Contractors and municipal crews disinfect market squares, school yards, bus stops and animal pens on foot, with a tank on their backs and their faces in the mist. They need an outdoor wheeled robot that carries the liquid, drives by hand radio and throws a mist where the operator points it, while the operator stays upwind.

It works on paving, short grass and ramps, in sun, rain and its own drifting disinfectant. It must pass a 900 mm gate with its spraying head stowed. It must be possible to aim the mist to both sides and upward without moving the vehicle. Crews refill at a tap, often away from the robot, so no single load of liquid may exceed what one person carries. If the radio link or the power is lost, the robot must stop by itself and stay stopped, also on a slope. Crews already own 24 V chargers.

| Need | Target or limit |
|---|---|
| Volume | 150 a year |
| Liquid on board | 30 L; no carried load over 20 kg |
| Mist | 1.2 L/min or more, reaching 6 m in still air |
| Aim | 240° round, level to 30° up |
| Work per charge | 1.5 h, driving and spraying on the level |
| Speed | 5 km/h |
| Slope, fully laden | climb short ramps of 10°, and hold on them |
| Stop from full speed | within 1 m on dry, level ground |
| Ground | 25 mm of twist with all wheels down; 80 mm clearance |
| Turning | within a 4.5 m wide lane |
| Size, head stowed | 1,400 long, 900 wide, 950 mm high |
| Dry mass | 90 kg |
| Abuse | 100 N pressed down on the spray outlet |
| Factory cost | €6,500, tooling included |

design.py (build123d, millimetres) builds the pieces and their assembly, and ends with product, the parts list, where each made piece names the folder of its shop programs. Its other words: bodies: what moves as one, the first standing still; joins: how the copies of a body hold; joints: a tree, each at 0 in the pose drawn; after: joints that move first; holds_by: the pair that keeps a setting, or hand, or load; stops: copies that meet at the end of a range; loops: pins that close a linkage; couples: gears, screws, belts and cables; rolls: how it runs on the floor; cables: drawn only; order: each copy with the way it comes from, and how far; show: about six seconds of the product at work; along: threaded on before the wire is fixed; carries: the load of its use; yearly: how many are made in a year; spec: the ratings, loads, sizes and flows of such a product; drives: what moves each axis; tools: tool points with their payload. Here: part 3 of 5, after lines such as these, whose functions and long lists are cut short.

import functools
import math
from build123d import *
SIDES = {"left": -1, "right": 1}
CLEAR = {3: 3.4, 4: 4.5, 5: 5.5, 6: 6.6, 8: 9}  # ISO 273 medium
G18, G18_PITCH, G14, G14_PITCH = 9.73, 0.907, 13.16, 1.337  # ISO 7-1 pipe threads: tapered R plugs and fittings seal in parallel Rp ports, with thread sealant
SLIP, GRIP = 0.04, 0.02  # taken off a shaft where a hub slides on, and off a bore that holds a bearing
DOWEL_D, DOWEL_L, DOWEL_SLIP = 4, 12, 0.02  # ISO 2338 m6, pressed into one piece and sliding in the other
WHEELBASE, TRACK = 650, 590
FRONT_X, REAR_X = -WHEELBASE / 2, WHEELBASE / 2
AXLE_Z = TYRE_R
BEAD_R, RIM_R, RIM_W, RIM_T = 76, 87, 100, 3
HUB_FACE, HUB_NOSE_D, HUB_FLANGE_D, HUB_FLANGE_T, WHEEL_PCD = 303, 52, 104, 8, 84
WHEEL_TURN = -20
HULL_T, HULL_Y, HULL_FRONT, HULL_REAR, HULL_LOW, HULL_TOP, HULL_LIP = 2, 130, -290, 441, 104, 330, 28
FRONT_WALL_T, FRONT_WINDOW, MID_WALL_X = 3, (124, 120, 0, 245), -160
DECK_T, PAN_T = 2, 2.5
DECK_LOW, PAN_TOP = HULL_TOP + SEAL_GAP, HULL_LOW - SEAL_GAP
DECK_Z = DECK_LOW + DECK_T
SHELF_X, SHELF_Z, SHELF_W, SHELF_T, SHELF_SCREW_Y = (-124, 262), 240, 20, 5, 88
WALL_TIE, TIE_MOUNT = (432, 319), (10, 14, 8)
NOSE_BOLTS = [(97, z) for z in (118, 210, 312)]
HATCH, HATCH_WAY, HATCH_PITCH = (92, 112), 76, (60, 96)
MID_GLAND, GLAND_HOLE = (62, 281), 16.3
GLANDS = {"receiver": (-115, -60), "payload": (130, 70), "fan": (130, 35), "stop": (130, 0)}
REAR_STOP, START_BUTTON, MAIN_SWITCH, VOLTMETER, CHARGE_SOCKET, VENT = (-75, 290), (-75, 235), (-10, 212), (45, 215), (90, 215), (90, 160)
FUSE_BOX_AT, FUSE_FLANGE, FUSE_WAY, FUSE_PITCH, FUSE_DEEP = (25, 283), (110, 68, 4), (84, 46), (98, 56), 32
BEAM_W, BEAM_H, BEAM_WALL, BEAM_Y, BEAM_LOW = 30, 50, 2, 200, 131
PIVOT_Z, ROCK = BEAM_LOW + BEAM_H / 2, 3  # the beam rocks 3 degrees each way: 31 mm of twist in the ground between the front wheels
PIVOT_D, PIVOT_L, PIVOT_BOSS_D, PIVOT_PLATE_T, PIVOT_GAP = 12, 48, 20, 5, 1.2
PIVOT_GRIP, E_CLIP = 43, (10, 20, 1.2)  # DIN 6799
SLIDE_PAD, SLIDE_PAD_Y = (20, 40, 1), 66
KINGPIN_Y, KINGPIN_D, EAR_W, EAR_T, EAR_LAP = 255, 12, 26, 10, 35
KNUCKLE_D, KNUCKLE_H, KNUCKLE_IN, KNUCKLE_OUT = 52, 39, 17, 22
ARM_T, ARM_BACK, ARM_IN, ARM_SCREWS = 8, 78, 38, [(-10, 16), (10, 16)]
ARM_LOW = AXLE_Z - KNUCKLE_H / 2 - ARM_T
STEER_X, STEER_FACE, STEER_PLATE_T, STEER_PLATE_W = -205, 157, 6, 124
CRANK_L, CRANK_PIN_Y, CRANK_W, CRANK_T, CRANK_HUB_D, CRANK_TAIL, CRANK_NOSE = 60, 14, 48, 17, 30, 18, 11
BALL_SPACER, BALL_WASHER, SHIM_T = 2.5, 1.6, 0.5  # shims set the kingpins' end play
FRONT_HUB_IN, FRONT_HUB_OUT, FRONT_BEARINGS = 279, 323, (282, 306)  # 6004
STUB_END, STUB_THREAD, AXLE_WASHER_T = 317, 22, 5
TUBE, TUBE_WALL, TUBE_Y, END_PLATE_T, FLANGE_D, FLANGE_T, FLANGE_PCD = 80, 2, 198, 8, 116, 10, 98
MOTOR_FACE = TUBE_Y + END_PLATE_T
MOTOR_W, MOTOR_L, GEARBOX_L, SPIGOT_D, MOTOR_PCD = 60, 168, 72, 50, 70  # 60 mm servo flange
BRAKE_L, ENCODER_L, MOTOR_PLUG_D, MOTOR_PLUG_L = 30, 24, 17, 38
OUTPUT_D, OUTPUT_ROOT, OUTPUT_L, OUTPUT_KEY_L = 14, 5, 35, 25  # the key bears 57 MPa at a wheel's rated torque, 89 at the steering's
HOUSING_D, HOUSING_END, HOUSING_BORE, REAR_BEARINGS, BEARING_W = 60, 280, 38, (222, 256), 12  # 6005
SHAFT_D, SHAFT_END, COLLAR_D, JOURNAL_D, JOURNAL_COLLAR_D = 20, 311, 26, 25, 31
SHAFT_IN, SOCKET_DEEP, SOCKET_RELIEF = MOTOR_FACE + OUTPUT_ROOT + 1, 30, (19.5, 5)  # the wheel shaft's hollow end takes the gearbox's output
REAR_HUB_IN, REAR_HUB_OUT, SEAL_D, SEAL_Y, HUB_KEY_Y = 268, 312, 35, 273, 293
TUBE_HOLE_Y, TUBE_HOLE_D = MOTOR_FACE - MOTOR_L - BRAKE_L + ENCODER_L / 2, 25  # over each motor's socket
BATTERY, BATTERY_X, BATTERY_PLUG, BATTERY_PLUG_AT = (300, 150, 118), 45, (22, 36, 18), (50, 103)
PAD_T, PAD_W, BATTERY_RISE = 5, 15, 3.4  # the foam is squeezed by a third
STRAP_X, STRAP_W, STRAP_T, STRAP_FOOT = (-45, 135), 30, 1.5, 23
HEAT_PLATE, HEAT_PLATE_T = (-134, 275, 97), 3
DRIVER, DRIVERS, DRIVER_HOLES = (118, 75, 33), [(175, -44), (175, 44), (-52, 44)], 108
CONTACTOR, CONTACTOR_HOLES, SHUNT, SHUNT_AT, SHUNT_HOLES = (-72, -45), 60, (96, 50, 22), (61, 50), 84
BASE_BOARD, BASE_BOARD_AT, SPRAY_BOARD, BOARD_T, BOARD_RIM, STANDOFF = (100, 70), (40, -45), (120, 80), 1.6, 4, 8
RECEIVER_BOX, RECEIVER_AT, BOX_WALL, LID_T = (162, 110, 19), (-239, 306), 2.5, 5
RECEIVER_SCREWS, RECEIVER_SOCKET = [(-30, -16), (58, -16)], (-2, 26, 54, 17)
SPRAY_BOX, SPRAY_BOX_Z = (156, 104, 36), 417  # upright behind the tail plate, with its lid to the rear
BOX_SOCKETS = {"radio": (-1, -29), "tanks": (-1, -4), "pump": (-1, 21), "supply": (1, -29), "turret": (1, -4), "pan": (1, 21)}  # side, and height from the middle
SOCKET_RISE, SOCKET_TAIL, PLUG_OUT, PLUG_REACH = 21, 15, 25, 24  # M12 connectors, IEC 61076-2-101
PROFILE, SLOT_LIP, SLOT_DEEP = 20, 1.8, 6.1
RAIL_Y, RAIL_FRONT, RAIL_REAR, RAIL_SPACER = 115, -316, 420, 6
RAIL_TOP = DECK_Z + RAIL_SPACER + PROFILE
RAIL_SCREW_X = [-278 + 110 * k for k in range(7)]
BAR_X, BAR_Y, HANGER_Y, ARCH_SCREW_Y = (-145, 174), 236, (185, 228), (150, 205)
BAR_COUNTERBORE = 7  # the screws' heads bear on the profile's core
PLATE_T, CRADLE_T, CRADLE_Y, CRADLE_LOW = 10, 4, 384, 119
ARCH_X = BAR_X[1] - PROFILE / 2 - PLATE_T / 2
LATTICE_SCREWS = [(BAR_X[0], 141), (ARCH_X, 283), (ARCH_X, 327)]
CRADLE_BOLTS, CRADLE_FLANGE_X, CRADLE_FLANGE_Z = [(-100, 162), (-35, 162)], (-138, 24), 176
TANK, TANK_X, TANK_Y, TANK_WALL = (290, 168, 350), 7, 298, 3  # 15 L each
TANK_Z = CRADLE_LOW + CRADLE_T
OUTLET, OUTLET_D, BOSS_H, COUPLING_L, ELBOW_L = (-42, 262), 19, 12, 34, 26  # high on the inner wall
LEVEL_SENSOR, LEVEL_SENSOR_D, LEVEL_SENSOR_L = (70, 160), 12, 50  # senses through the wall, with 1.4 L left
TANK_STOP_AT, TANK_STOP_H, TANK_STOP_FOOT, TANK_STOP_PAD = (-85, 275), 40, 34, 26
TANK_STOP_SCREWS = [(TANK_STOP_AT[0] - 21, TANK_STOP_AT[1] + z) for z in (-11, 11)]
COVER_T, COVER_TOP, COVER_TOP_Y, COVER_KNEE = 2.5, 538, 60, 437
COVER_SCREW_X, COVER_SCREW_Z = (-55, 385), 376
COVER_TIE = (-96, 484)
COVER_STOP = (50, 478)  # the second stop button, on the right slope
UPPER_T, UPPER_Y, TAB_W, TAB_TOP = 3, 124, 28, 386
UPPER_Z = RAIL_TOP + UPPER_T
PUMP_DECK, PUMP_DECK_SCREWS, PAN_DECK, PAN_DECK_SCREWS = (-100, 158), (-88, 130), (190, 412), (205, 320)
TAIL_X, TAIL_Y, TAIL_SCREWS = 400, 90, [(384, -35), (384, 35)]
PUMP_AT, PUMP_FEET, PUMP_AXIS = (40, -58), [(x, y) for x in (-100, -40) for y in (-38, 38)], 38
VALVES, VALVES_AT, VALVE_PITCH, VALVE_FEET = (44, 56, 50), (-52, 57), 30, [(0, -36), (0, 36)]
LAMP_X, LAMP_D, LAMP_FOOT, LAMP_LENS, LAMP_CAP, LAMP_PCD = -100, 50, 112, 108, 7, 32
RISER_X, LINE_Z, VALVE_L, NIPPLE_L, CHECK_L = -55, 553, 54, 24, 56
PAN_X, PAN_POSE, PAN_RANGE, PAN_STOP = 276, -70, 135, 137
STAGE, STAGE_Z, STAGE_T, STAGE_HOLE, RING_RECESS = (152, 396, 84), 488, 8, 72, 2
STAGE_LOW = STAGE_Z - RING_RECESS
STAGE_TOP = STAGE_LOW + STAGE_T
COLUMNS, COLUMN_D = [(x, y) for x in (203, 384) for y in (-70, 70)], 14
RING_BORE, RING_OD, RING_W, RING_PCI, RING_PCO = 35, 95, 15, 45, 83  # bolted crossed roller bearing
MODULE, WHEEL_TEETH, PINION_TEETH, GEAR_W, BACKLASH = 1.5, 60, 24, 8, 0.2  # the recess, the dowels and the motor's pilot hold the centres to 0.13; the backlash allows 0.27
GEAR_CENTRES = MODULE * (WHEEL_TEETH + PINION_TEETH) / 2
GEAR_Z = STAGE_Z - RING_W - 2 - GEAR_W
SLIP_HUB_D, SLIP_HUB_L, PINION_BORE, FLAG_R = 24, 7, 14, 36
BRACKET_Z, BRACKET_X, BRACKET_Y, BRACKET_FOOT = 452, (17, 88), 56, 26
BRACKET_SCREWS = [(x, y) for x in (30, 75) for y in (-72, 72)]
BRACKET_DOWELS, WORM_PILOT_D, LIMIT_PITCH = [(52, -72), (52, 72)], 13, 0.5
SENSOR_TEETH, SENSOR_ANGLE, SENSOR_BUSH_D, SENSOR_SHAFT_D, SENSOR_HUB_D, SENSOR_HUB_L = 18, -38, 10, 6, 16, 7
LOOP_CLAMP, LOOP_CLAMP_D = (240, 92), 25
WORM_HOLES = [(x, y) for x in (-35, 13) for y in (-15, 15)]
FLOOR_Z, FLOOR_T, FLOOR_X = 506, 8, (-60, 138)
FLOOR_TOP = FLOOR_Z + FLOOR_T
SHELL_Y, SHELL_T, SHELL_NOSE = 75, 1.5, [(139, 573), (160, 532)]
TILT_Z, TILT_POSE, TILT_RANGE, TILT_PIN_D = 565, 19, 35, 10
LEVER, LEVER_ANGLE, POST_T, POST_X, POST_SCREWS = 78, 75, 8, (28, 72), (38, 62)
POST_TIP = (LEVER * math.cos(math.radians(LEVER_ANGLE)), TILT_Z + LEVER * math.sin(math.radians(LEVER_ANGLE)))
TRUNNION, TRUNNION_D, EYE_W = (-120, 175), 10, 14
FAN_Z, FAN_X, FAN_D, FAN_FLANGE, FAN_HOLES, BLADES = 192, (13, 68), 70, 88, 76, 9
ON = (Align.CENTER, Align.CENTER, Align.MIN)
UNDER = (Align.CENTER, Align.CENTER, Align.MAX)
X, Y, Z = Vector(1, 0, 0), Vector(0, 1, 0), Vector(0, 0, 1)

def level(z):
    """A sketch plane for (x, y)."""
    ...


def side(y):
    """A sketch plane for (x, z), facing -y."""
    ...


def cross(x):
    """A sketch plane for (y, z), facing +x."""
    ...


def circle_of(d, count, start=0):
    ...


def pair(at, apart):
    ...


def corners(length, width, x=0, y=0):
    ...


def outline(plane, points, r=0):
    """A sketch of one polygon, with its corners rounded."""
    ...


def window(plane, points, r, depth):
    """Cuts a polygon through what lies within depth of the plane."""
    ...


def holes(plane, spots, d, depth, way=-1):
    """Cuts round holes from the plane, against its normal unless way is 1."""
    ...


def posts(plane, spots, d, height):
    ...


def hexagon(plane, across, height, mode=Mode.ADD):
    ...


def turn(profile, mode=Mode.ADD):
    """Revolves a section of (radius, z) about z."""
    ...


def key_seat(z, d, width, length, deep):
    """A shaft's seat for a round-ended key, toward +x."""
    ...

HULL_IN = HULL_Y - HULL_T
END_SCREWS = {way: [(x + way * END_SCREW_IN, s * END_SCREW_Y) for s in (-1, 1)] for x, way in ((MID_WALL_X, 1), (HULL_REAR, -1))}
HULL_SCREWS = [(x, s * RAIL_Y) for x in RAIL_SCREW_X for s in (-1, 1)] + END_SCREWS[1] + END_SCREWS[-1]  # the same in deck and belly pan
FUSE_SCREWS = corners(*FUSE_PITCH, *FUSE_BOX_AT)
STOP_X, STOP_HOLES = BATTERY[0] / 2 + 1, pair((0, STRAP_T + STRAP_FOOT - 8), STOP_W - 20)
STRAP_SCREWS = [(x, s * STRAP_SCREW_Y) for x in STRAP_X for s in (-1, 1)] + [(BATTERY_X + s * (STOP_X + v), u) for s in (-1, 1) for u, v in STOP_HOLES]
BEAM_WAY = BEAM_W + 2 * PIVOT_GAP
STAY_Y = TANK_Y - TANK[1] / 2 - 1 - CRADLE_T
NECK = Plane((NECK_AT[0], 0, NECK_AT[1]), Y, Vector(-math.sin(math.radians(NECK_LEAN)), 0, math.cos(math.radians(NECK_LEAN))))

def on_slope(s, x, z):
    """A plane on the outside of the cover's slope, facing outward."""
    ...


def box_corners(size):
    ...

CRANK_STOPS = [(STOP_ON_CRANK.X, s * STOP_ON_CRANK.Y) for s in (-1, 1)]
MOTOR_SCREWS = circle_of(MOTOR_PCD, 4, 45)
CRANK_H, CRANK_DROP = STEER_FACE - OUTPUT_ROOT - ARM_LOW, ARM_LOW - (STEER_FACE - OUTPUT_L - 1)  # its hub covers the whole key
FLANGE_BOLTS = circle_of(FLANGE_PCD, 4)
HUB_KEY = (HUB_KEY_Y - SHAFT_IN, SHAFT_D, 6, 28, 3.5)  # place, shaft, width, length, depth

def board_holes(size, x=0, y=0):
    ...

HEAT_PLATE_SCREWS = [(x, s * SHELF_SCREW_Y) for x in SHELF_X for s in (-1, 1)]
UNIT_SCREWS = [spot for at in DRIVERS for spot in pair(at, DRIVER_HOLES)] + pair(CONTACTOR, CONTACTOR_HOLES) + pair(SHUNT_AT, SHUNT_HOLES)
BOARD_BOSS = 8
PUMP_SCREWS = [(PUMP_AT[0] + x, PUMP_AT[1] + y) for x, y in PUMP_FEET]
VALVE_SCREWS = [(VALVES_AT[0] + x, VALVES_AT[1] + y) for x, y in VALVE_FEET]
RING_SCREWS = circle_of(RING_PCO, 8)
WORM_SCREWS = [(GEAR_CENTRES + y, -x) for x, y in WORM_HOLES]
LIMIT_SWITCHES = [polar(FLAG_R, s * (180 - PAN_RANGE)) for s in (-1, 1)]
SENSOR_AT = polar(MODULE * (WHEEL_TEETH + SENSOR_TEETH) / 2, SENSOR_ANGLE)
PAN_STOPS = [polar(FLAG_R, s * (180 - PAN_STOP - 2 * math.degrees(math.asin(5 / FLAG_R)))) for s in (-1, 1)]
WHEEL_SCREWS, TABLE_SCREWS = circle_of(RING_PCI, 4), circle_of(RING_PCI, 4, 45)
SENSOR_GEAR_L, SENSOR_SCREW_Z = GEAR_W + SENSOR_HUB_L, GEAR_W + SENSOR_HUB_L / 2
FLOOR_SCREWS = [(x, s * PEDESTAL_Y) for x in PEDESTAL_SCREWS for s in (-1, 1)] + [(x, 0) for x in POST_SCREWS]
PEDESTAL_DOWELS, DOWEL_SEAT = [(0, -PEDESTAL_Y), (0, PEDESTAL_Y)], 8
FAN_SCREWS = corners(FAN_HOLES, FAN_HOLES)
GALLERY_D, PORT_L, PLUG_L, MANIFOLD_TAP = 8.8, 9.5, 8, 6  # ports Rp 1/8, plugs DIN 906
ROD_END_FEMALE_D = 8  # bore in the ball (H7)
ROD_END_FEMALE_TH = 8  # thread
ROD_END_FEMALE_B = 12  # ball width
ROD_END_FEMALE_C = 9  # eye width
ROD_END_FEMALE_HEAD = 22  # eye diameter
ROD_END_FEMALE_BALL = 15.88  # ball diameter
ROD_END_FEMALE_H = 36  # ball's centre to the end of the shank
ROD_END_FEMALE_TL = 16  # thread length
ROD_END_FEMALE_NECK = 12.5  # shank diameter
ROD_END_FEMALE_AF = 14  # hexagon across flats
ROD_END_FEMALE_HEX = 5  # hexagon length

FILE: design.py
def make_rod_end_female_body():
    with BuildPart() as body:
        with Locations(Location((0, 0, 0), (90, 0, 0))):
            Cylinder(ROD_END_FEMALE_HEAD / 2, ROD_END_FEMALE_C)
        fillet(body.edges().filter_by(GeomType.CIRCLE), ROD_END_FEMALE_C * 0.15)
        with Locations((0, 0, -ROD_END_FEMALE_H)):
            Cylinder(ROD_END_FEMALE_NECK / 2, ROD_END_FEMALE_H - ROD_END_FEMALE_BALL / 4 - ROD_END_FEMALE_HEAD / 4, align=(Align.CENTER, Align.CENTER, Align.MIN))
        with BuildSketch(Plane.XY.offset(-ROD_END_FEMALE_H)):
            RegularPolygon(ROD_END_FEMALE_AF / 2, 6, major_radius=False)
        extrude(amount=ROD_END_FEMALE_HEX)
        with Locations((0, 0, -ROD_END_FEMALE_H)):
            Cylinder(ROD_END_FEMALE_TH / 2, ROD_END_FEMALE_TL, align=(Align.CENTER, Align.CENTER, Align.MIN), mode=Mode.SUBTRACT)  # tapped
        with Locations(Location((0, ROD_END_FEMALE_C / 2, 0), (90, 0, 0)), Location((0, -ROD_END_FEMALE_C / 2, 0), (90, 0, 0))):
            Cylinder(ROD_END_FEMALE_BALL * 0.35 + ROD_END_FEMALE_HEAD * 0.15, ROD_END_FEMALE_C * 0.1, mode=Mode.SUBTRACT)  # the race lies a little below the eye's faces
        Sphere(ROD_END_FEMALE_BALL / 2 + 0.03, mode=Mode.SUBTRACT)
    return body.part


def make_rod_end_female_ball():
    with BuildPart() as ball:
        Sphere(ROD_END_FEMALE_BALL / 2)
        Box(ROD_END_FEMALE_BALL, ROD_END_FEMALE_B, ROD_END_FEMALE_BALL, mode=Mode.INTERSECT)
        with Locations(Location((0, 0, 0), (90, 0, 0))):
            Cylinder(ROD_END_FEMALE_D / 2, ROD_END_FEMALE_B, mode=Mode.SUBTRACT)
    return ball.part


# ---------------------------------------------------------------- bought units
def gearmotor(length):
    """Its flange is z = 0, and the output points to +z."""
    extrude(outline(Plane.XY, corners(MOTOR_W, MOTOR_W), 6), 14, dir=-Z)
    Cylinder(MOTOR_W / 2 - 1, length - ENCODER_L, align=UNDER)
    extrude(outline(level(16 - GEARBOX_L), corners(MOTOR_W, MOTOR_W), 6), MOTOR_L - GEARBOX_L - 8, dir=-Z)
    extrude(outline(level(ENCODER_L - length), corners(MOTOR_W - 4, MOTOR_W - 4), 12), ENCODER_L, dir=-Z)
    Cylinder(SPIGOT_D / 2 - SLIP / 2, 3, align=ON)
    holes(level(3), [(0, 0)], 17.1, 33)
    holes(Plane.XY, MOTOR_SCREWS, 5, 12)


def make_steering_servo():
    with BuildPart() as case:
        gearmotor(MOTOR_L)
    return case.part


MOTOR_SOCKET = (MOTOR_W / 2 - 2, 0, TUBE_HOLE_Y - MOTOR_FACE)


def make_drive_gearmotor():
    """The brake lies between motor and encoder. The socket is sunk flush, so that the motor slides into the axle tube and is plugged in afterwards."""
    with BuildPart() as case:
        gearmotor(MOTOR_L + BRAKE_L)
        holes(cross(MOTOR_SOCKET[0]), [MOTOR_SOCKET[1:]], MOTOR_PLUG_D, 10)
    return case.part


def make_motor_plug():
    with BuildPart() as plug:
        turn([(0, -9), (MOTOR_PLUG_D / 2, -9), (MOTOR_PLUG_D / 2, 0), (10.5, 0), (10.5, MOTOR_PLUG_L - 6), (8, MOTOR_PLUG_L), (0, MOTOR_PLUG_L)])
    return plug.part


OUTPUT_KEY = ((OUTPUT_ROOT + OUTPUT_L) / 2, OUTPUT_D, 5, OUTPUT_KEY_L, 3)


def make_gearmotor_shaft():
    with BuildPart() as shaft:
        turn([(0, -29.9), (8.5, -29.9), (8.5, OUTPUT_ROOT), ((OUTPUT_D - SLIP) / 2, OUTPUT_ROOT), ((OUTPUT_D - SLIP) / 2, OUTPUT_L - 0.5), (6.5, OUTPUT_L), (0, OUTPUT_L)])
        key_seat(*OUTPUT_KEY)
        holes(level(OUTPUT_L), [(0, 0)], 5, 12)
    return shaft.part


def make_battery():
    with BuildPart() as battery:
        Box(*BATTERY, align=ON)
        fillet(battery.edges(), 5)
        extrude(outline(cross(BATTERY[0] / 2), corners(*BATTERY_PLUG[1:], *BATTERY_PLUG_AT), 3), BATTERY_PLUG[0], dir=X)  # keyed plug: plus, minus and the charging lead
    return battery.part


def footed_unit(size, apart):
    """A case on a base with two screw holes."""
    length, width, height = size
    extrude(outline(Plane.XY, corners(length, width), 3), 3, dir=Z)
    extrude(outline(Plane.XY, corners(apart - 12, width), 3), height, dir=Z)
    holes(level(3), pair((0, 0), apart), CLEAR[4], 3)


def make_servo_driver():
    with BuildPart() as driver:
        footed_unit(DRIVER, DRIVER_HOLES)
        for y in range(-24, 25, 8):  # fins
            window(level(DRIVER[2]), corners(60, 4, 0, y), 0, 5)
        with Locations((-39, 0, DRIVER[2]), (39, 0, DRIVER[2])):  # plugs for supply and CAN, and for motor and encoder
            Box(10, 56, 8, align=ON)
    return driver.part


def make_contactor():
    with BuildPart() as contactor:
        footed_unit((72, 44, 50), CONTACTOR_HOLES)
        posts(level(50), [(-12, 0), (12, 0)], 10, 8)
    return contactor.part


def make_shunt_regulator():
    with BuildPart() as shunt:
        footed_unit(SHUNT, SHUNT_HOLES)
    return shunt.part


def make_fuse_box():
    """Its flange seats on z = 0. The fuses stand outside the hull, under a clip-on lid that is drawn as one with the box"""
    with BuildPart() as box:
        extrude(outline(Plane.XY, corners(*FUSE_FLANGE[:2]), 6), FUSE_FLANGE[2], dir=Z)
        extrude(outline(Plane.XY, corners(FUSE_WAY[0] - 1, FUSE_WAY[1] - 1), 5), FUSE_DEEP, dir=-Z)
        extrude(outline(Plane.XY, corners(*FUSE_WAY), 6), 28, dir=Z)
        fillet(box.edges().group_by(Axis.Z)[-1], 3)
        holes(Plane.XY, corners(*FUSE_PITCH), CLEAR[4], FUSE_FLANGE[2], 1)
    return box.part


def panel_body(d, collar, behind, block):
    """A part for one panel hole: its collar seats on z = 0."""
    Cylinder(collar[0] / 2, collar[1], align=ON)
    Cylinder(d / 2, 13, align=UNDER)
    posts(level(-behind), [(0, 0)], block, behind - 13)


def make_stop_button():
    with BuildPart() as button:
        panel_body(22, (29.5, 11), 47, 21)
        turn([(0, 11), (9, 11), (9, 20), (20, 20), (20, 29), (17, 36), (10, 39), (0, 39)])
    return button.part


def make_start_button():
    with BuildPart() as button:
        panel_body(22, (29.5, 11), 47, 21)
        posts(level(11), [(0, 0)], 22, 2)
    return button.part


def make_main_switch():
    with BuildPart() as switch:
        panel_body(22, (44, 10), 45, 21)
        extrude(outline(level(10), corners(11, 42), 4), 16, dir=Z)
    return switch.part


def make_voltmeter():
    with BuildPart() as meter:
        panel_body(22, (29, 9), 38, 20)
    return meter.part


def make_charge_socket():
    with BuildPart() as socket:
        panel_body(16, (22, 3), 17, 12)
        posts(level(3), [(0, 0)], 16, 7)
        holes(level(10), [(0, 0)], 13, 6)
    return socket.part


def make_socket_cap():
    with BuildPart() as cap:
        Cylinder(10.5, 11, align=ON)
        holes(Plane.XY, [(0, 0)], 16, 8, 1)
    return cap.part


def make_vent():
    with BuildPart() as vent:
        hexagon(Plane.XY, 20, 7)
        Cylinder(8, 10, align=UNDER)
        holes(level(4), [(0, 0)], 9, 14)
    return vent.part


def make_box_socket():
    with BuildPart() as socket:
        turn([(0, -SOCKET_TAIL), (8, -SOCKET_TAIL), (8, 0), (10, 0), (10, 4), (6, 4), (6, 13), (0, 13)])
    return socket.part


def make_box_plug():
    """Angled; its lead leaves toward +x."""
    with BuildPart() as plug:
        posts(level(4), [(0, 0)], 15, PLUG_OUT + 3)
        posts(cross(0), [(0, PLUG_OUT)], 13, PLUG_REACH)
        holes(level(4), [(0, 0)], 12, 9.5, 1)
    return plug.part


def make_block(length, width, height, r=2):
    """Small potted modules."""
    with BuildPart() as block:
        extrude(outline(Plane.XY, corners(length, width), r), height, dir=Z)
    return block.part


def make_receiver_socket():
    _, _, length, width = RECEIVER_SOCKET
    with BuildPart() as socket:
        extrude(outline(Plane.XY, corners(length, width), 2), 3, dir=Z)
        extrude(outline(Plane.XY, corners(length - 5, width - 4), 1), 12, dir=-Z)
        extrude(outline(side(0), [(2 - length / 2, -LID_T), (length / 2 - 2, -LID_T), (length / 2 - 3, -11), (3 - length / 2, -11)]), 3, both=True)  # catches
        window(level(3), corners(length - 12, width - 9), 1, 2)
    return socket.part


PUMP_HEAD = (56, 66, 66)
PUMP_TOP = PUMP_AXIS + PUMP_HEAD[2] / 2


def make_pump():
    """The origin lies on the deck, under the middle of the head."""
    length, width, height = PUMP_HEAD
    with BuildPart() as pump:
        posts(cross(-128), [(0, PUMP_AXIS)], 58, 128 - length / 2)
        extrude(outline(level(6), corners(76, 92, -70), 6), 4, dir=Z)
        posts(Plane.XY, PUMP_FEET, 14, 6)
        holes(Plane.XY, PUMP_FEET, CLEAR[4], 10, 1)
        extrude(outline(cross(-length / 2), corners(width, height, 0, PUMP_AXIS), 12), length, dir=X)
        holes(level(PUMP_TOP), [(0, 0)], 6, height / 2 + 3)
        holes(level(PUMP_TOP), [(0, 0)], G14, 10)
        holes(side(width / 2), [(0, PUMP_AXIS)], 6, width / 2, 1)
        holes(side(width / 2), [(0, PUMP_AXIS)], G14, 10, 1)
    return pump.part


def fitting(length, across, male=0, female=0, d=G14, bore=6):
    """A hexagon body from z = 0 with a passage, a male thread below it and a female one in its top."""
    hexagon(Plane.XY, across, length)
    if male:
        Cylinder(d / 2, male, align=UNDER)
    holes(level(length), [(0, 0)], bore, length + male)
    if female:
        holes(level(length), [(0, 0)], d, female)


STRAINER_L, ELBOW_RISE, SCREW_IN = 62, 20, 9
SUCTION_D, PRESSURE_D, SOCKET_L = 10, 8, 14  # flexible PE-lined polyurethane hoses (12 bar, bends of 24 mm), and how deep push-in ends take them


def make_strainer():
    with BuildPart() as strainer:
        posts(Plane((0, 0, STRAINER_L / 2), z_dir=-X), [(0, 0)], 34, 62)  # bowl
        fitting(STRAINER_L, 24, SCREW_IN, 10)
    return strainer.part


def hose_elbow(rise):
    """The swivelling end of an elbow, whose hose leaves toward +x."""
    Cylinder(8.5, rise + 9, align=ON)
    posts(cross(0), [(0, rise)], 16, ELBOW_L)
    holes(cross(ELBOW_L), [(0, rise)], SUCTION_D, SOCKET_L)
    holes(cross(ELBOW_L), [(0, rise)], 6, ELBOW_L)


def make_suction_elbow():
    with BuildPart() as elbow:
        hexagon(Plane.XY, 18, 8)
        Cylinder(G14 / 2, SCREW_IN, align=UNDER)
        hose_elbow(ELBOW_RISE)
        holes(level(ELBOW_RISE + 2), [(0, 0)], 6, ELBOW_RISE + 2 + SCREW_IN)
    return elbow.part


VALVE_END, COIL_H = VALVES[0] / 2 + SOCKET_L, 26


def make_tank_valves():
    """An inlet for each tank toward -x, and their common outlet toward +x."""
    length, width, height = VALVES
    inlets, outlet = pair((0, PUMP_AXIS), VALVE_PITCH), [(0, PUMP_AXIS)]
    with BuildPart() as block:
        extrude(outline(Plane.XY, corners(length, 2 * VALVE_FEET[1][1] + 12), 5), 3, dir=Z)
        extrude(outline(Plane.XY, corners(length, width), 4), height, dir=Z)
        for y, _ in inlets:
            extrude(outline(level(height), corners(30, 24, 0, y), 3), COIL_H, dir=Z)
        posts(cross(-VALVE_END), inlets, 16, SOCKET_L)
        posts(cross(length / 2), outlet, 16, SOCKET_L)
        holes(cross(-VALVE_END), inlets, SUCTION_D, SOCKET_L, 1)
        holes(cross(VALVE_END), outlet, SUCTION_D, SOCKET_L)
        holes(Plane.XY, VALVE_FEET, CLEAR[4], 3, 1)
    return block.part


def make_tank_boss():
    """Its flange is spin-welded to the outside of the wall, whatever the wall's thickness."""
    r = OUTLET_D / 2
    with BuildPart() as boss:
        turn([(G14 / 2, -5), (r - 1, -5), (r, -4), (r, 0), (16, 0), (16, 4), (12, 4), (12, BOSS_H), (G14 / 2, BOSS_H)])
    return boss.part


def make_tank_coupling():
    """Socket and plug are drawn latched, as one; the barb takes the pick-up hose"""
    with BuildPart() as coupling:
        hexagon(Plane.XY, 20, 7)
        Cylinder(10, COUPLING_L - 11, align=ON)
        Cylinder(G14 / 2, SCREW_IN, align=UNDER)
        Cylinder(4, SCREW_IN + 20, align=UNDER)
        hose_elbow(COUPLING_L)
        holes(level(COUPLING_L + 2), [(0, 0)], 6, COUPLING_L + SCREW_IN + 22)
    return coupling.part


def make_level_sensor():
    """Its face is z = 0."""
    with BuildPart() as sensor:
        Cylinder(LEVEL_SENSOR_D / 2, LEVEL_SENSOR_L, align=UNDER)
        hexagon(level(-CRADLE_T - 4), 17, 4)
    return sensor.part


RISER_H, RISER_OUT = LINE_Z - COVER_TOP, 12


def make_riser():
    """A bulkhead elbow."""
    with BuildPart() as elbow:
        extrude(outline(Plane.XY, corners(2 * RISER_OUT, 20), 3), RISER_H + 10, dir=Z)
        Cylinder(G14 / 2, 22, align=UNDER)
        posts(cross(RISER_OUT), [(0, RISER_H)], G14, SCREW_IN)
        holes(level(RISER_H + 3), [(0, 0)], 6, RISER_H + 25)
        holes(level(-22), [(0, 0)], PRESSURE_D, SOCKET_L, 1)
        holes(cross(0), [(0, RISER_H)], 6, RISER_OUT + SCREW_IN, 1)
    return elbow.part


def make_valve_body():
    """The flow runs along z, the stem along x."""
    with BuildPart() as body:
        fitting(VALVE_L, 21, 0, 10)
        holes(Plane.XY, [(0, 0)], G14, 10, 1)
        posts(cross(0), [(0, VALVE_L / 2)], 17, 15)
        holes(cross(6), [(0, VALVE_L / 2)], 12.06, 13)
        holes(cross(15), [(0, VALVE_L / 2)], 8.06, 10)
    return body.part


def make_valve_handle():
    with BuildPart() as plug:
        posts(cross(-6.95), [(0, 0)], 12, 12.9)
        posts(cross(0), [(0, 0)], 8, 16)
        extrude(outline(cross(15.2), corners(13, 40, 0, -11), 5), 7, dir=X)
        Cylinder(3, 12, mode=Mode.SUBTRACT)
    return plug.part


def make_nipple():
    with BuildPart() as nipple:
        posts(level(NIPPLE_L), [(0, 0)], G14, SCREW_IN)
        hexagon(Plane.XY, 16, NIPPLE_L)
        Cylinder(G14 / 2, SCREW_IN, align=UNDER)
        holes(level(NIPPLE_L + SCREW_IN), [(0, 0)], 6, NIPPLE_L + 2 * SCREW_IN)
    return nipple.part


def make_check_valve():
    with BuildPart() as valve:
        posts(level(14), [(0, 0)], 24, CHECK_L - 28)
        fitting(CHECK_L, 19, 0, 10)
        holes(Plane.XY, [(0, 0)], G14, 10, 1)
    return valve.part

PUSH_IN_L = 20


def make_push_in(d, male):
    with BuildPart() as push:
        posts(level(8), [(0, 0)], 13, PUSH_IN_L - 8)
        hexagon(Plane.XY, 15, 8)
        Cylinder(d / 2, male, align=UNDER)
        holes(level(PUSH_IN_L), [(0, 0)], 6, PUSH_IN_L + male)
        holes(level(PUSH_IN_L), [(0, 0)], PRESSURE_D, SOCKET_L)
    return push.part


def make_nozzle():
    with BuildPart() as nozzle:
        turn([(2.5, -6), (G18 / 2, -6), (G18 / 2, 0), (6, 0), (6, 20), (3, 25), (0.6, 25), (0.6, 22), (2.5, 20)])
        hexagon(Plane.XY, 13, 12)
        holes(level(12), [(0, 0)], 5, 12)
    return nozzle.part


def make_plug():
    with BuildPart() as plug:
        Cylinder(G18 / 2, PLUG_L, align=UNDER)  # the thread's taper of 1 in 16 is drawn plain
        hexagon(level(-4), 5, 4, Mode.SUBTRACT)
    return plug.part


def make_slewing_outer():
    """Its counterbores open toward -z."""
    with BuildPart() as ring:
        turn([(33.25, 0), (RING_OD / 2, 0), (RING_OD / 2, RING_W), (33.25, RING_W), (33.25, 11.7), (37.45, RING_W / 2), (33.25, 3.3)])
        holes(Plane.XY, RING_SCREWS, CLEAR[4], RING_W, 1)
        holes(Plane.XY, RING_SCREWS, 8, 4.4, 1)
    return ring.part


def make_slewing_inner():
    """The crossed rollers are drawn as one ridge."""
    with BuildPart() as ring:
        turn([(RING_BORE / 2, 0), (32.75, 0), (32.75, 3.3), (33.2, 3.3), (37.4, RING_W / 2), (33.2, 11.7), (32.75, 11.7), (32.75, RING_W), (RING_BORE / 2, RING_W)])
        holes(Plane.XY, circle_of(RING_PCI, 8), 4, RING_W, 1)
    return ring.part


def make_worm_gearmotor():
    with BuildPart() as case:
        extrude(outline(Plane.XY, corners(58, 40, -11), 3), 33, dir=-Z)
        posts(cross(-100), [(0, -16.5)], 31.5, 60)
        Cylinder((WORM_PILOT_D - SLIP) / 2, 2.5, align=ON)
        holes(level(2.5), [(0, 0)], 8.06, 32.5)
        holes(Plane.XY, WORM_HOLES, 4, 6)
    return case.part


def make_worm_shaft():
    with BuildPart() as shaft:
        posts(level(-29.9), [(0, 0)], 8 - SLIP, 44.9)
        window(level(15), corners(2, 8, 4), 0, 12)
    return shaft.part


def make_slip_hub():
    """The pinion lies on its friction pad, at z = 0."""
    r = (PINION_BORE - SLIP) / 2
    with BuildPart() as hub:
        turn([(4, -SLIP_HUB_L), (SLIP_HUB_D / 2, -SLIP_HUB_L), (SLIP_HUB_D / 2, 0), (r, 0), (r, GEAR_W + 7.5), (r - 0.5, GEAR_W + 8), (4, GEAR_W + 8)])
        holes(cross(SLIP_HUB_D / 2), [(0, -SLIP_HUB_L / 2)], 4, SLIP_HUB_D / 2)
    return hub.part


def make_slip_nut():
    """With its friction pad and disc spring."""
    with BuildPart() as nut:
        Cylinder(SLIP_HUB_D / 2, 3, align=ON)
        hexagon(Plane.XY, 19, 7)
        holes(Plane.XY, [(0, 0)], PINION_BORE, 7, 1)
    return nut.part


def make_limit_switch():
    with BuildPart() as switch:
        Cylinder(2.5, 26, align=UNDER)
        hexagon(level(-6.5), 8, 2.5)
    return switch.part


SENSOR_L, SENSOR_BUSH_L, SENSOR_TIP = 24, 8, GEAR_Z + SENSOR_GEAR_L - BRACKET_Z


def make_angle_sensor():
    with BuildPart() as case:
        Cylinder(11, SENSOR_L, align=UNDER)
        Cylinder(SENSOR_BUSH_D / 2, SENSOR_BUSH_L, align=ON)
        holes(level(SENSOR_BUSH_L), [(0, 0)], SENSOR_SHAFT_D + 0.02, SENSOR_BUSH_L + 12)
    return case.part


def make_sensor_shaft():
    with BuildPart() as shaft:
        posts(level(-11.9), [(0, 0)], SENSOR_SHAFT_D - SLIP, SENSOR_TIP + 11.9)
        window(level(SENSOR_TIP), corners(1, SENSOR_SHAFT_D, SENSOR_SHAFT_D / 2), 0, 10)
    return shaft.part


def make_actuator_case():
    """The rear eye is the origin, its pin lies along y and the rod runs out along x."""
    with BuildPart() as case:
        posts(side(EYE_W / 2), [(0, 0)], 20, EYE_W)
        extrude(outline(Plane.XY, corners(14, EYE_W, 7)), 9, both=True)
        extrude(outline(cross(14), corners(74, 38, 18), 18), 30, dir=X)  # gears and potentiometer
        posts(cross(44), [(0, 0)], 28, 96)
        posts(cross(44), [(36, 0)], 36, 70)
        holes(cross(140), [(0, 0)], 16.1, 101)
        holes(side(EYE_W / 2), [(0, 0)], TRUNNION_D + 0.05, EYE_W, 1)
    return case.part


def make_actuator_rod():
    """The pin of its fork is the origin."""
    with BuildPart() as rod:
        posts(cross(-130), [(0, 0)], 16, 110)
        extrude(outline(side(0), corners(30, 18, -7), 6), 8, both=True)
        window(Plane.XY, corners(26, POST_T + 0.4, -3), 0, 10)
        holes(side(8), [(0, 0)], 8, 16, 1)
    return rod.part


FAN_L = FAN_X[1] - FAN_X[0]


def make_fan_case():
    """The air runs toward +z."""
    with BuildPart() as case:
        for z in (0, FAN_L - 3):
            extrude(outline(level(z), corners(FAN_FLANGE, FAN_FLANGE), 6), 3, dir=Z)
        Cylinder(FAN_D / 2 + 2.5, FAN_L, align=ON)
        holes(Plane.XY, [(0, 0)], FAN_D + 1, FAN_L, 1)
        posts(Plane.XY, FAN_SCREWS, 8, FAN_L)
        holes(Plane.XY, FAN_SCREWS, CLEAR[4], FAN_L, 1)
        turn([(2.03, 30), (15, 30), (15, FAN_L + 8), (5, FAN_L + 30), (0, FAN_L + 30), (0, 50), (2.03, 50)])  # motor and tail cone
        with PolarLocations(25, 4), Locations((0, 0, 43)):
            Box(22.5, 1.5, 20)
    return case.part


def make_fan_rotor():
    with BuildPart() as rotor:
        with Locations((0, 0, 21)), PolarLocations(24, BLADES):
            Box(22, 15, 1, rotation=(50, 0, 0))
        Cylinder(FAN_D / 2, FAN_L, align=ON, mode=Mode.INTERSECT)
        turn([(0, 4), (6, 6), (12, 10), (15, 14), (15, 29.5), (2, 29.5), (2, 49.9), (0, 49.9)])
    return rotor.part


# ---------------------------------------------------------------- where each copy stands
PLACES = {}  # piece: [(body, place), ...]


def place(piece, body, *spots):
    PLACES.setdefault(piece, []).extend((body, spot) for spot in spots)


def spot(point, axis=Z, x=None):
    return (Plane(point, x, axis) if x else Plane(point, z_dir=axis)).location


def row(plane, spots, flip=False):
    """Places on a plane, with z along its normal or against it."""
    return [plane.location * Pos(*p) * Rot(180 * flip, 0, 0) for p in spots]


def within(frame, spots):
    return [frame * p for p in spots]


BASE, AXLE = "chassis", "front axle"
TURRET = Pos(PAN_X, 0, 0) * Rot(0, 0, PAN_POSE)
CANNON = TURRET * Pos(0, 0, TILT_Z) * Rot(0, -TILT_POSE, 0)
HERE = Location()

# Frame and nose
for piece in ("Left wall", "Right wall", "Middle bulkhead", "Rear panel", "Left nose side", "Right nose side", "Nose skin", "Left cradle", "Right cradle", "Cover", "Tail plate", "Pump deck", "Pan deck"):
    place(piece, BASE, HERE)
place("Front bulkhead", BASE, cross(HULL_FRONT).location)
place("Shelf bar", BASE, *[Pos(x, 0, SHELF_Z + HEAT_PLATE_T + SHELF_T) for x in SHELF_X])
place("Steering plate", BASE, Pos(STEER_X, 0, STEER_FACE))
place("Axle tube", BASE, Pos(REAR_X, 0, AXLE_Z) * Rot(0, 0, 90))
place("Nose bolt", BASE, *row(cross(HULL_FRONT - HULL_T), [(s * y, z) for s in (-1, 1) for y, z in NOSE_BOLTS], True))

# The front beam rocks on a pin between two plates; their pads take the wheels' pull
on_pivot = lambda x, way=1: spot((FRONT_X + x, 0, PIVOT_Z), way * X, Y)
place("Front beam", AXLE, Pos(FRONT_X, 0, PIVOT_Z) * Rot(0, 0, 90))
place("Pivot boss", AXLE, on_pivot(-BEAM_W / 2))
place("Pivot bush", AXLE, *[on_pivot(s * BEAM_W / 2, s) for s in (-1, 1)])
place("Pivot plate", BASE, on_pivot(-BEAM_WAY / 2 - PIVOT_PLATE_T), on_pivot(BEAM_WAY / 2))
place("Slide pad", BASE, *[on_pivot(s * BEAM_WAY / 2, -s) * Pos(y, 0, 0) for s in (-1, 1) for y in (-SLIDE_PAD_Y, SLIDE_PAD_Y)])
place("Pivot pin", BASE, on_pivot(BEAM_WAY / 2 + PIVOT_PLATE_T))
place("Pivot clip", BASE, on_pivot(BEAM_WAY / 2 + PIVOT_PLATE_T - PIVOT_GRIP, -1) * Rot(0, 0, -90))

# Steering servo and crank
STEER = spot((STEER_X, 0, STEER_FACE), -Z, X)
ON_OUTPUT = spot((OUTPUT_D / 2 - OUTPUT_KEY[4], 0, OUTPUT_KEY[0]), X, Z)
place("Steering servo", BASE, STEER)
place("Servo screw", BASE, *row(level(STEER_FACE - STEER_PLATE_T), [(STEER_X + x, y) for x, y in MOTOR_SCREWS], True))
place("Steering stop screw", BASE, *row(level(STEER_FACE - STEER_PLATE_T), [(STEER_X + x, y) for x, y in CRANK_STOPS], True))
place("Steering servo output", "crank", STEER)
place("Gearbox key", "crank", STEER * ON_OUTPUT)
place("Steering crank", "crank", Pos(STEER_X, 0, ARM_LOW))
place("Crank washer", "crank", spot((STEER_X, 0, ARM_LOW - CRANK_DROP), -Z))
place("Crank screw", "crank", spot((STEER_X, 0, ARM_LOW - CRANK_DROP - 2), -Z))

CRANK_BALLS, ARM_BALLS, BALL_Z = {}, {}, ARM_LOW - BALL_SPACER - ROD_END_FEMALE_B / 2
for name, s in SIDES.items():
    knuckle, front, rear, rod = f"{name} knuckle", f"{name} front wheel", f"{name} rear wheel", f"{name} tie rod"
    kingpin = lambda z, axis=Z: spot((FRONT_X, s * KINGPIN_Y, z), axis, X)
    out = lambda x, y, turned=0: spot((x, s * y, AXLE_Z), s * Y, Z) * Rot(0, 0, turned)

    # Knuckle and tie rod
    place("Kingpin ear", AXLE, *[kingpin(z) * Rot(0, 0, 90 * s) for z in (BEAM_LOW - EAR_T, BEAM_LOW + BEAM_H)])
    place("Kingpin", AXLE, kingpin(BEAM_LOW + BEAM_H + EAR_T))
    place("Kingpin nut", AXLE, kingpin(BEAM_LOW - EAR_T, -Z))
    place("Kingpin shim", AXLE, kingpin(BEAM_LOW + BEAM_H - SHIM_T))
    place("Knuckle", knuckle, out(FRONT_X, KINGPIN_Y))
    place("Steering arm", knuckle, kingpin(ARM_LOW + ARM_T / 2, s * Z))
    place("Arm screw", knuckle, *row(level(ARM_LOW), [(FRONT_X + x, s * (KINGPIN_Y + y)) for x, y in ARM_SCREWS], True))
    place("Kingpin bush", knuckle, kingpin(AXLE_Z + KNUCKLE_H / 2), kingpin(ARM_LOW, -Z))
    inner, outer = Vector(STEER_X - CRANK_L, s * CRANK_PIN_Y, BALL_Z), Vector(FRONT_X + ARM_BACK, s * (KINGPIN_Y - ARM_IN), BALL_Z)
    CRANK_BALLS[name], ARM_BALLS[name], along = inner, outer, (outer - inner).normalized()
    place("Tie rod", rod, spot((inner + outer) / 2, along, Z))
    for body, ball, way in (("crank", inner, along), (knuckle, outer, -along)):
        place("Rod end", rod, spot(ball, -way, way.cross(Z)))
        place("Rod end ball", body, spot(ball, -way, way.cross(Z)))
        place("Rod end spacer", body, spot(ball + Z * ROD_END_FEMALE_B / 2))
        place("Jam nut", rod, spot(ball + way * ROD_END_FEMALE_H, way, Z.cross(way)))
        place("Rod end washer", body, spot(ball - Z * ROD_END_FEMALE_B / 2, -Z))
        place("Rod end screw", body, spot(ball - Z * (ROD_END_FEMALE_B / 2 + BALL_WASHER), -Z))

    # Front hub
    place("Front hub", front, out(FRONT_X, FRONT_HUB_IN, WHEEL_TURN))
    place("Front bearing inner ring", knuckle, *[out(FRONT_X, y) for y in FRONT_BEARINGS])
    place("Front bearing outer ring", front, *[out(FRONT_X, y) for y in FRONT_BEARINGS])
    place("Bearing spacer", knuckle, out(FRONT_X, FRONT_BEARINGS[0] + 12))
    place("Front circlip", front, out(FRONT_X, FRONT_BEARINGS[1] + 12.05))

    # Rear cartridge
    place("Axle end plate", BASE, out(REAR_X, TUBE_Y))
    place("Axle housing", BASE, out(REAR_X, MOTOR_FACE))
    place("Drive gearmotor", BASE, out(REAR_X, MOTOR_FACE))
    place("Gearmotor screw", BASE, *within(out(REAR_X, MOTOR_FACE + FLANGE_T), row(Plane.XY, MOTOR_SCREWS)))
    place("Housing bolt", BASE, *within(out(REAR_X, MOTOR_FACE + FLANGE_T), row(Plane.XY, FLANGE_BOLTS)))
    place("Drive gearmotor output", rear, out(REAR_X, MOTOR_FACE, WHEEL_TURN))
    place("Gearbox key", rear, out(REAR_X, MOTOR_FACE, WHEEL_TURN) * ON_OUTPUT)
    place("Motor plug", BASE, out(REAR_X, MOTOR_FACE) * spot(MOTOR_SOCKET, X))
    place("Wheel shaft", rear, out(REAR_X, SHAFT_IN, WHEEL_TURN))
    place("Hub key", rear, out(REAR_X, SHAFT_IN, WHEEL_TURN) * spot((SHAFT_D / 2 - HUB_KEY[4], 0, HUB_KEY[0]), X, Z))
    place("Rear bearing inner ring", rear, *[out(REAR_X, y) for y in REAR_BEARINGS])
    place("Rear bearing outer ring", BASE, *[out(REAR_X, y) for y in REAR_BEARINGS])
    place("Rear circlip", BASE, out(REAR_X, REAR_BEARINGS[1] + BEARING_W + 0.05))
    place("Shaft seal", BASE, out(REAR_X, SEAL_Y))
    place("Rear hub", rear, out(REAR_X, REAR_HUB_IN, WHEEL_TURN))

    # Wheels
    for x, wheel, shaft, end in ((FRONT_X, front, knuckle, FRONT_BEARINGS[1] + 12), (REAR_X, rear, rear, REAR_HUB_OUT)):
        place("Axle washer", shaft, out(x, end))
        place("Axle nut", shaft, out(x, end + AXLE_WASHER_T))
        place("Tyre", wheel, out(x, TRACK / 2, WHEEL_TURN))
        place("Rim", wheel, out(x, TRACK / 2, WHEEL_TURN))
        place("Wheel bolt", wheel, *within(out(x, HUB_FACE + RIM_T, WHEEL_TURN), row(Plane.XY, circle_of(WHEEL_PCD, 3))))

# Battery and electrics
HEAT_TOP, REAR_FACE = SHELF_Z + HEAT_PLATE_T, cross(HULL_REAR)
place("Hull gasket", BASE, spot((0, 0, HULL_LOW), -Z, X), Pos(0, 0, HULL_TOP))
place("Limiter washer", BASE, *row(level(HULL_LOW), HULL_SCREWS, True), *row(level(HULL_TOP), HULL_SCREWS))
place("Belly pan", BASE, Pos(0, 0, PAN_TOP))
place("Belly pan screw", BASE, *row(level(PAN_TOP - PAN_T), HULL_SCREWS, True))
place("Battery pad", BASE, Pos(BATTERY_X, 0, PAN_TOP))
place("Battery", BASE, Pos(BATTERY_X, 0, PAN_TOP + BATTERY_RISE))
place("Battery strap", BASE, *[Pos(x, 0, PAN_TOP) for x in STRAP_X])
place("Strap sealing washer", BASE, *row(level(PAN_TOP - PAN_T), STRAP_SCREWS, True))
place("Strap screw", BASE, *row(level(PAN_TOP - PAN_T - 0.8), STRAP_SCREWS, True))
place("Battery stop", BASE, *[Pos(BATTERY_X + s * STOP_X, 0, PAN_TOP) * Rot(0, 0, -90 * s) for s in (-1, 1)])
place("Heat plate", BASE, Pos(0, 0, SHELF_Z))
place("Heat plate screw", BASE, *row(level(SHELF_Z), HEAT_PLATE_SCREWS, True))
place("Servo driver", BASE, *row(level(HEAT_TOP), DRIVERS))
place("Contactor", BASE, Pos(*CONTACTOR, HEAT_TOP))
place("Shunt regulator", BASE, Pos(*SHUNT_AT, HEAT_TOP))
place("Unit screw", BASE, *row(level(HEAT_TOP + 3), UNIT_SCREWS))
place("Standoff", BASE, *row(level(HEAT_TOP), board_holes(BASE_BOARD, *BASE_BOARD_AT)))
place("Base board", BASE, Pos(*BASE_BOARD_AT, HEAT_TOP + STANDOFF))
place("Base board screw", BASE, *row(level(HEAT_TOP + STANDOFF + BOARD_T), board_holes(BASE_BOARD, *BASE_BOARD_AT)))
place("Bulkhead gland", BASE, *row(cross(MID_WALL_X), [MID_GLAND], True))
place("Bulkhead gland nut", BASE, *row(cross(MID_WALL_X + HULL_T), [MID_GLAND]))
for piece, nut, at in (("Emergency stop button", "Panel nut", REAR_STOP), ("Start button", "Panel nut", START_BUTTON), ("Main switch", "Panel nut", MAIN_SWITCH), ("Voltmeter", "Panel nut", VOLTMETER),
                       ("Charge socket", "Socket nut", CHARGE_SOCKET), ("Vent", "Vent nut", VENT)):
    place(piece, BASE, *row(REAR_FACE, [at]))
    place(nut, BASE, *row(REAR_FACE.offset(-HULL_T), [at], True))
place("Socket cap", BASE, *row(REAR_FACE.offset(3), [CHARGE_SOCKET]))
place("Fuse box", BASE, *row(REAR_FACE, [FUSE_BOX_AT]))
place("Fuse box screw", BASE, *row(REAR_FACE.offset(FUSE_FLANGE[2]), FUSE_SCREWS))
for s in (-1, 1):
    place("Wall tie screw", BASE, *row(side(s * HULL_Y), [WALL_TIE], s > 0))
    place("Wall tie mount", BASE, *row(side(s * HULL_IN), [WALL_TIE], s < 0))
RECEIVER = spot((RECEIVER_AT[0], -HULL_Y, RECEIVER_AT[1]), -Y, X)
place("Receiver box", BASE, RECEIVER)
place("Receiver gasket", BASE, RECEIVER)
place("Sealing washer", BASE, *within(RECEIVER, row(level(BOX_WALL), RECEIVER_SCREWS)))
place("Receiver box screw", BASE, *within(RECEIVER, row(level(BOX_WALL + 0.8), RECEIVER_SCREWS)))
place("Radio receiver", BASE, RECEIVER * Pos(14, -12, BOX_WALL))
place("Receiver lid", BASE, RECEIVER * Pos(0, 0, RECEIVER_BOX[2]))
place("Receiver socket", BASE, RECEIVER * Pos(*RECEIVER_SOCKET[:2], RECEIVER_BOX[2] + LID_T))
place("Receiver lid screw", BASE, *within(RECEIVER, row(level(RECEIVER_BOX[2] + LID_T), box_corners(RECEIVER_BOX))))

# Deck, rails, cradles and tanks
on_rails = lambda xs: [(x, s * RAIL_Y) for x in xs for s in (-1, 1)]
place("Deck", BASE, Pos(0, 0, DECK_LOW))
place("Deck end screw", BASE, *row(level(DECK_Z), END_SCREWS[1] + END_SCREWS[-1]))
place("Servo hatch", BASE, Pos(STEER_X, 0, DECK_Z))
place("Hatch screw", BASE, *row(level(DECK_Z + DECK_T), corners(*HATCH_PITCH, STEER_X)))
place("Cable gland", BASE, *row(level(DECK_Z), GLANDS.values()))
place("Gland nut", BASE, *row(level(DECK_LOW), GLANDS.values(), True))
place("Rail spacer", BASE, *row(level(DECK_Z), on_rails(RAIL_SCREW_X)))
place("Rail", BASE, *row(level(RAIL_TOP - PROFILE / 2), on_rails([0])))
place("Rail screw", BASE, *row(level(RAIL_TOP - SLOT_DEEP), on_rails(RAIL_SCREW_X)))
place("Rail nut", BASE, *row(level(RAIL_TOP - SLOT_LIP), on_rails(BAR_X + PUMP_DECK_SCREWS + PAN_DECK_SCREWS) + [(LOOP_CLAMP[0], RAIL_Y)]))
place("Deck screw", BASE, *row(level(UPPER_Z), on_rails(PUMP_DECK_SCREWS + PAN_DECK_SCREWS)))
place("Cross bar", BASE, *[Pos(x, 0, RAIL_TOP + PROFILE / 2) * Rot(0, 0, 90) for x in BAR_X])
BAR_SEAT = RAIL_TOP + PROFILE - BAR_COUNTERBORE
place("Bar screw", BASE, *row(level(BAR_SEAT), on_rails(BAR_X)))
for name, s in SIDES.items():
    can, arch_screws = Pos(TANK_X, s * TANK_Y, TANK_Z), [(s * y, RAIL_TOP + PROFILE / 2) for y in ARCH_SCREW_Y]
    place("Hanger plate", BASE, spot((BAR_X[0], 0, 0), s * X, s * Y))
    place("Hanger screw", BASE, *row(level(BAR_SEAT), [(BAR_X[0], s * y) for y in HANGER_Y]))
    place("Stay screw", BASE, Pos(BAR_X[1], s * HANGER_Y[1], BAR_SEAT))
    place("Cradle nut", BASE, spot((BAR_X[1], s * HANGER_Y[1], RAIL_TOP - CRADLE_T), -Z))
    place("Arch plate", BASE, spot((ARCH_X, 0, 0), s * X, s * Y))
    place("Arch nut", BASE, *row(cross(BAR_X[1] - PROFILE / 2 + SLOT_LIP), arch_screws, True))
    place("Arch washer", BASE, *row(cross(ARCH_X - PLATE_T / 2), arch_screws, True))
    place("Arch screw", BASE, *row(cross(ARCH_X - PLATE_T / 2 - 1), arch_screws, True))
    place("Lattice screw", BASE, *row(side(s * (CRADLE_Y + CRADLE_T)), LATTICE_SCREWS, s > 0))
    place("Cradle bolt", BASE, *row(side(s * (HULL_Y + CRADLE_T)), CRADLE_BOLTS, s > 0))
    place("Level sensor", BASE, spot((LEVEL_SENSOR[0], s * (STAY_Y + CRADLE_T), LEVEL_SENSOR[1]), s * Y))
    place("Tank stop", BASE, spot((TANK_STOP_AT[0], s * HULL_Y, TANK_STOP_AT[1]), s * Y, s * Z))
    place("Tank stop screw", BASE, *row(side(s * (HULL_Y + CRADLE_T)), TANK_STOP_SCREWS, s > 0))
    outlet = can * spot((OUTLET[0], -s * TANK[1] / 2, OUTLET[1]), -s * Y, Z)
    place(f"{name.title()} tank", BASE, can)
    place("Filler cap", f"{name} cap", can * NECK.location)
    place("Tank boss", BASE, outlet)
    place("Tank coupling", BASE, outlet * Pos(0, 0, BOSS_H))
    place("Cover tie screw", BASE, on_slope(s, *COVER_TIE).location)
    place("Cover tie mount", BASE, *row(on_slope(s, *COVER_TIE).offset(-COVER_T), [(0, 0)], True))
    place("Cover screw", BASE, *row(side(s * HULL_Y), [(x, COVER_SCREW_Z) for x in COVER_SCREW_X], s > 0))

# Pump, spray board, lamp and the pressure line
PUMP, SPRAY = Pos(*PUMP_AT, UPPER_Z), spot((TAIL_X, 0, SPRAY_BOX_Z), X, Y)
SOCKETS = {name: SPRAY * spot((end * SPRAY_BOX[0] / 2, y, SOCKET_RISE), end * X, -Z) for name, (end, y) in BOX_SOCKETS.items()}
INTAKE = PUMP * spot((0, PUMP_HEAD[1] / 2, PUMP_AXIS), Y, X)
LINE = spot((RISER_X + RISER_OUT, 0, LINE_Z), X, Z)
place("Pump", BASE, PUMP)
place("Pump screw", BASE, *row(level(UPPER_Z + 10), PUMP_SCREWS))
place("Pump fitting", BASE, PUMP * Pos(0, 0, PUMP_TOP))
place("Strainer", BASE, INTAKE)
place("Suction elbow", BASE, INTAKE * Pos(0, 0, STRAINER_L) * Rot(0, 0, 180))
place("Tank valves", BASE, Pos(*VALVES_AT, UPPER_Z))
place("Valve screw", BASE, *row(level(UPPER_Z + 3), VALVE_SCREWS))
place("Spray box", BASE, SPRAY)
place("Spray box screw", BASE, *within(SPRAY, row(level(-COVER_T), box_corners(SPRAY_BOX), True)))
place("Box socket", BASE, *SOCKETS.values())
place("Box socket nut", BASE, *[socket * spot((0, 0, -BOX_WALL), -Z, Y) for socket in SOCKETS.values()])
place("Box plug", BASE, *SOCKETS.values())
place("Spray board", BASE, SPRAY * Pos(0, 0, BOX_WALL + BOARD_BOSS))
place("Spray board screw", BASE, *within(SPRAY, row(level(BOX_WALL + BOARD_BOSS + BOARD_T), board_holes(SPRAY_BOARD))))
place("Spray box gasket", BASE, SPRAY)
place("Spray lid", BASE, SPRAY * Pos(0, 0, SPRAY_BOX[2]))
place("Spray lid screw", BASE, *within(SPRAY, row(level(SPRAY_BOX[2] + LID_T), box_corners(SPRAY_BOX))))
place("Tail plate screw", BASE, *row(level(UPPER_Z + COVER_T), TAIL_SCREWS))
place("Loop clamp", BASE, Pos(*LOOP_CLAMP, UPPER_Z))
place("Loop clamp screw", BASE, Pos(LOOP_CLAMP[0], RAIL_Y, UPPER_Z + 3))
SIDE_STOP = on_slope(1, *COVER_STOP)
place("Emergency stop button", BASE, SIDE_STOP.location)
place("Panel nut", BASE, *row(SIDE_STOP.offset(-COVER_T), [(0, 0)], True))
place("Lamp foot", BASE, Pos(LAMP_X, 0, COVER_TOP))
place("Lamp lens", BASE, Pos(LAMP_X, 0, COVER_TOP + LAMP_FOOT))
place("Lamp cap", BASE, Pos(LAMP_X, 0, COVER_TOP + LAMP_FOOT + LAMP_LENS))
place("Lamp screw", BASE, *row(level(COVER_TOP - COVER_T), [(LAMP_X + x, y) for x, y in circle_of(LAMP_PCD, 3)], True))
place("Riser", BASE, Pos(RISER_X, 0, COVER_TOP))
place("Riser nut", BASE, spot((RISER_X, 0, COVER_TOP - COVER_T), -Z))
place("Valve body", BASE, LINE)
place("Valve handle", "valve handle", LINE * Pos(0, 0, VALVE_L / 2))
place("Nipple", BASE, LINE * Pos(0, 0, VALVE_L))
place("Check valve", BASE, LINE * Pos(0, 0, VALVE_L + NIPPLE_L))
place("Line fitting", BASE, LINE * Pos(0, 0, VALVE_L + NIPPLE_L + CHECK_L))

# Pan stage
PAN, WORM = Pos(PAN_X, 0, 0), Pos(PAN_X + GEAR_CENTRES, 0, BRACKET_Z) * Rot(0, 0, -90)
meshed = lambda teeth, angle: Rot(0, 0, (angle + 180 + 180 / teeth - (PAN_POSE - angle) * WHEEL_TEETH / teeth) % (360 / teeth))
PINION, SENSOR = PAN * Pos(GEAR_CENTRES, 0, 0) * meshed(PINION_TEETH, 0), PAN * Pos(*SENSOR_AT, 0) * meshed(SENSOR_TEETH, SENSOR_ANGLE)
BRACKET_TOP = BRACKET_Z + UPPER_T
place("Column", BASE, *row(level(UPPER_Z), COLUMNS))
place("Column foot screw", BASE, *row(level(RAIL_TOP), COLUMNS, True))
place("Column head screw", BASE, *row(level(STAGE_TOP), COLUMNS))
place("Stage plate", BASE, Pos(PAN_X, 0, STAGE_LOW))
for piece, at in zip(("Bracket dowel", "Bracket diamond pin"), BRACKET_DOWELS):
    place(piece, BASE, PAN * Pos(*at, STAGE_TOP - DOWEL_L))
place("Pan bearing outer ring", BASE, Pos(PAN_X, 0, STAGE_Z - RING_W))
place("Ring screw", BASE, *within(PAN, row(level(STAGE_Z - RING_W + 4.4), RING_SCREWS, True)))
place("Motor bracket", BASE, PAN)
place("Bracket screw", BASE, *within(PAN, row(level(STAGE_TOP), BRACKET_SCREWS)))
place("Pan gearmotor", BASE, WORM)
place("Pan motor screw", BASE, *within(PAN, row(level(BRACKET_TOP), WORM_SCREWS)))
place("Limit switch", BASE, *within(PAN, row(level(BRACKET_TOP + 1), LIMIT_SWITCHES)))
place("Pan stop screw", BASE, *within(PAN, row(level(BRACKET_TOP), PAN_STOPS)))
place("Pan gearmotor shaft", "pinion", PINION * Pos(0, 0, BRACKET_Z))
place("Slip hub", "pinion", PINION * Pos(0, 0, GEAR_Z))
place("Pan pinion", "pinion", PINION * Pos(0, 0, GEAR_Z))
place("Slip hub nut", "pinion", PINION * Pos(0, 0, GEAR_Z + GEAR_W))
place("Hub set screw", "pinion", PINION * spot((11, 0, GEAR_Z - SLIP_HUB_L / 2), X))
place("Angle sensor", BASE, PAN * Pos(*SENSOR_AT, BRACKET_Z))
place("Angle sensor nut", BASE, PAN * Pos(*SENSOR_AT, BRACKET_TOP))
place("Angle sensor shaft", "sensor gear", SENSOR * Pos(0, 0, BRACKET_Z))
place("Sensor gear", "sensor gear", SENSOR * Pos(0, 0, GEAR_Z))
place("Sensor set screw", "sensor gear", SENSOR * spot((SENSOR_SHAFT_D / 2 + 4.5, 0, GEAR_Z + SENSOR_SCREW_Z), X))
place("Pan bearing inner ring", "turret", TURRET * Pos(0, 0, STAGE_Z - RING_W))
place("Pan wheel", "turret", TURRET * Pos(0, 0, GEAR_Z))
place("Pan wheel screw", "turret", *within(TURRET, row(level(GEAR_Z), WHEEL_SCREWS, True)))
place("Flag screw", "turret", TURRET * spot((-FLAG_R, 0, GEAR_Z), -Z))
place("Turntable", "turret", TURRET * Pos(0, 0, STAGE_Z))
place("V-ring", "turret", TURRET * Pos(0, 0, STAGE_TOP))

# Turret
place("Turret floor", "turret", TURRET * Pos(0, 0, FLOOR_Z))
place("Cable sleeve", "turret", TURRET * Pos(0, 0, FLOOR_TOP))
place("Sleeve plug", "turret", TURRET * Pos(0, 0, FLOOR_TOP + 1))
place("Pedestal dowel", "turret", *within(TURRET, row(level(FLOOR_TOP - DOWEL_L / 2), PEDESTAL_DOWELS)))
place("Turntable screw", "turret", *within(TURRET, row(level(FLOOR_TOP), TABLE_SCREWS)))
place("Floor screw", "turret", *within(TURRET, row(level(FLOOR_Z), FLOOR_SCREWS, True)))
place("Tilt post", "turret", TURRET * Pos(0, 0, FLOOR_TOP) * side(0).location)
NOSE_TOP, NOSE_LOW = [Vector(x, 0, z) for x, z in SHELL_NOSE]
place("Turret nose", "turret", TURRET * spot((NOSE_TOP + NOSE_LOW) / 2, Y.cross(NOSE_TOP - NOSE_LOW), Y))

place("Actuator pin", "turret", TURRET * spot((POST_TIP[0], -8, POST_TIP[1]), -Y))
place("Actuator pin nut", "turret", TURRET * spot((POST_TIP[0], 8.2, POST_TIP[1]), Y))
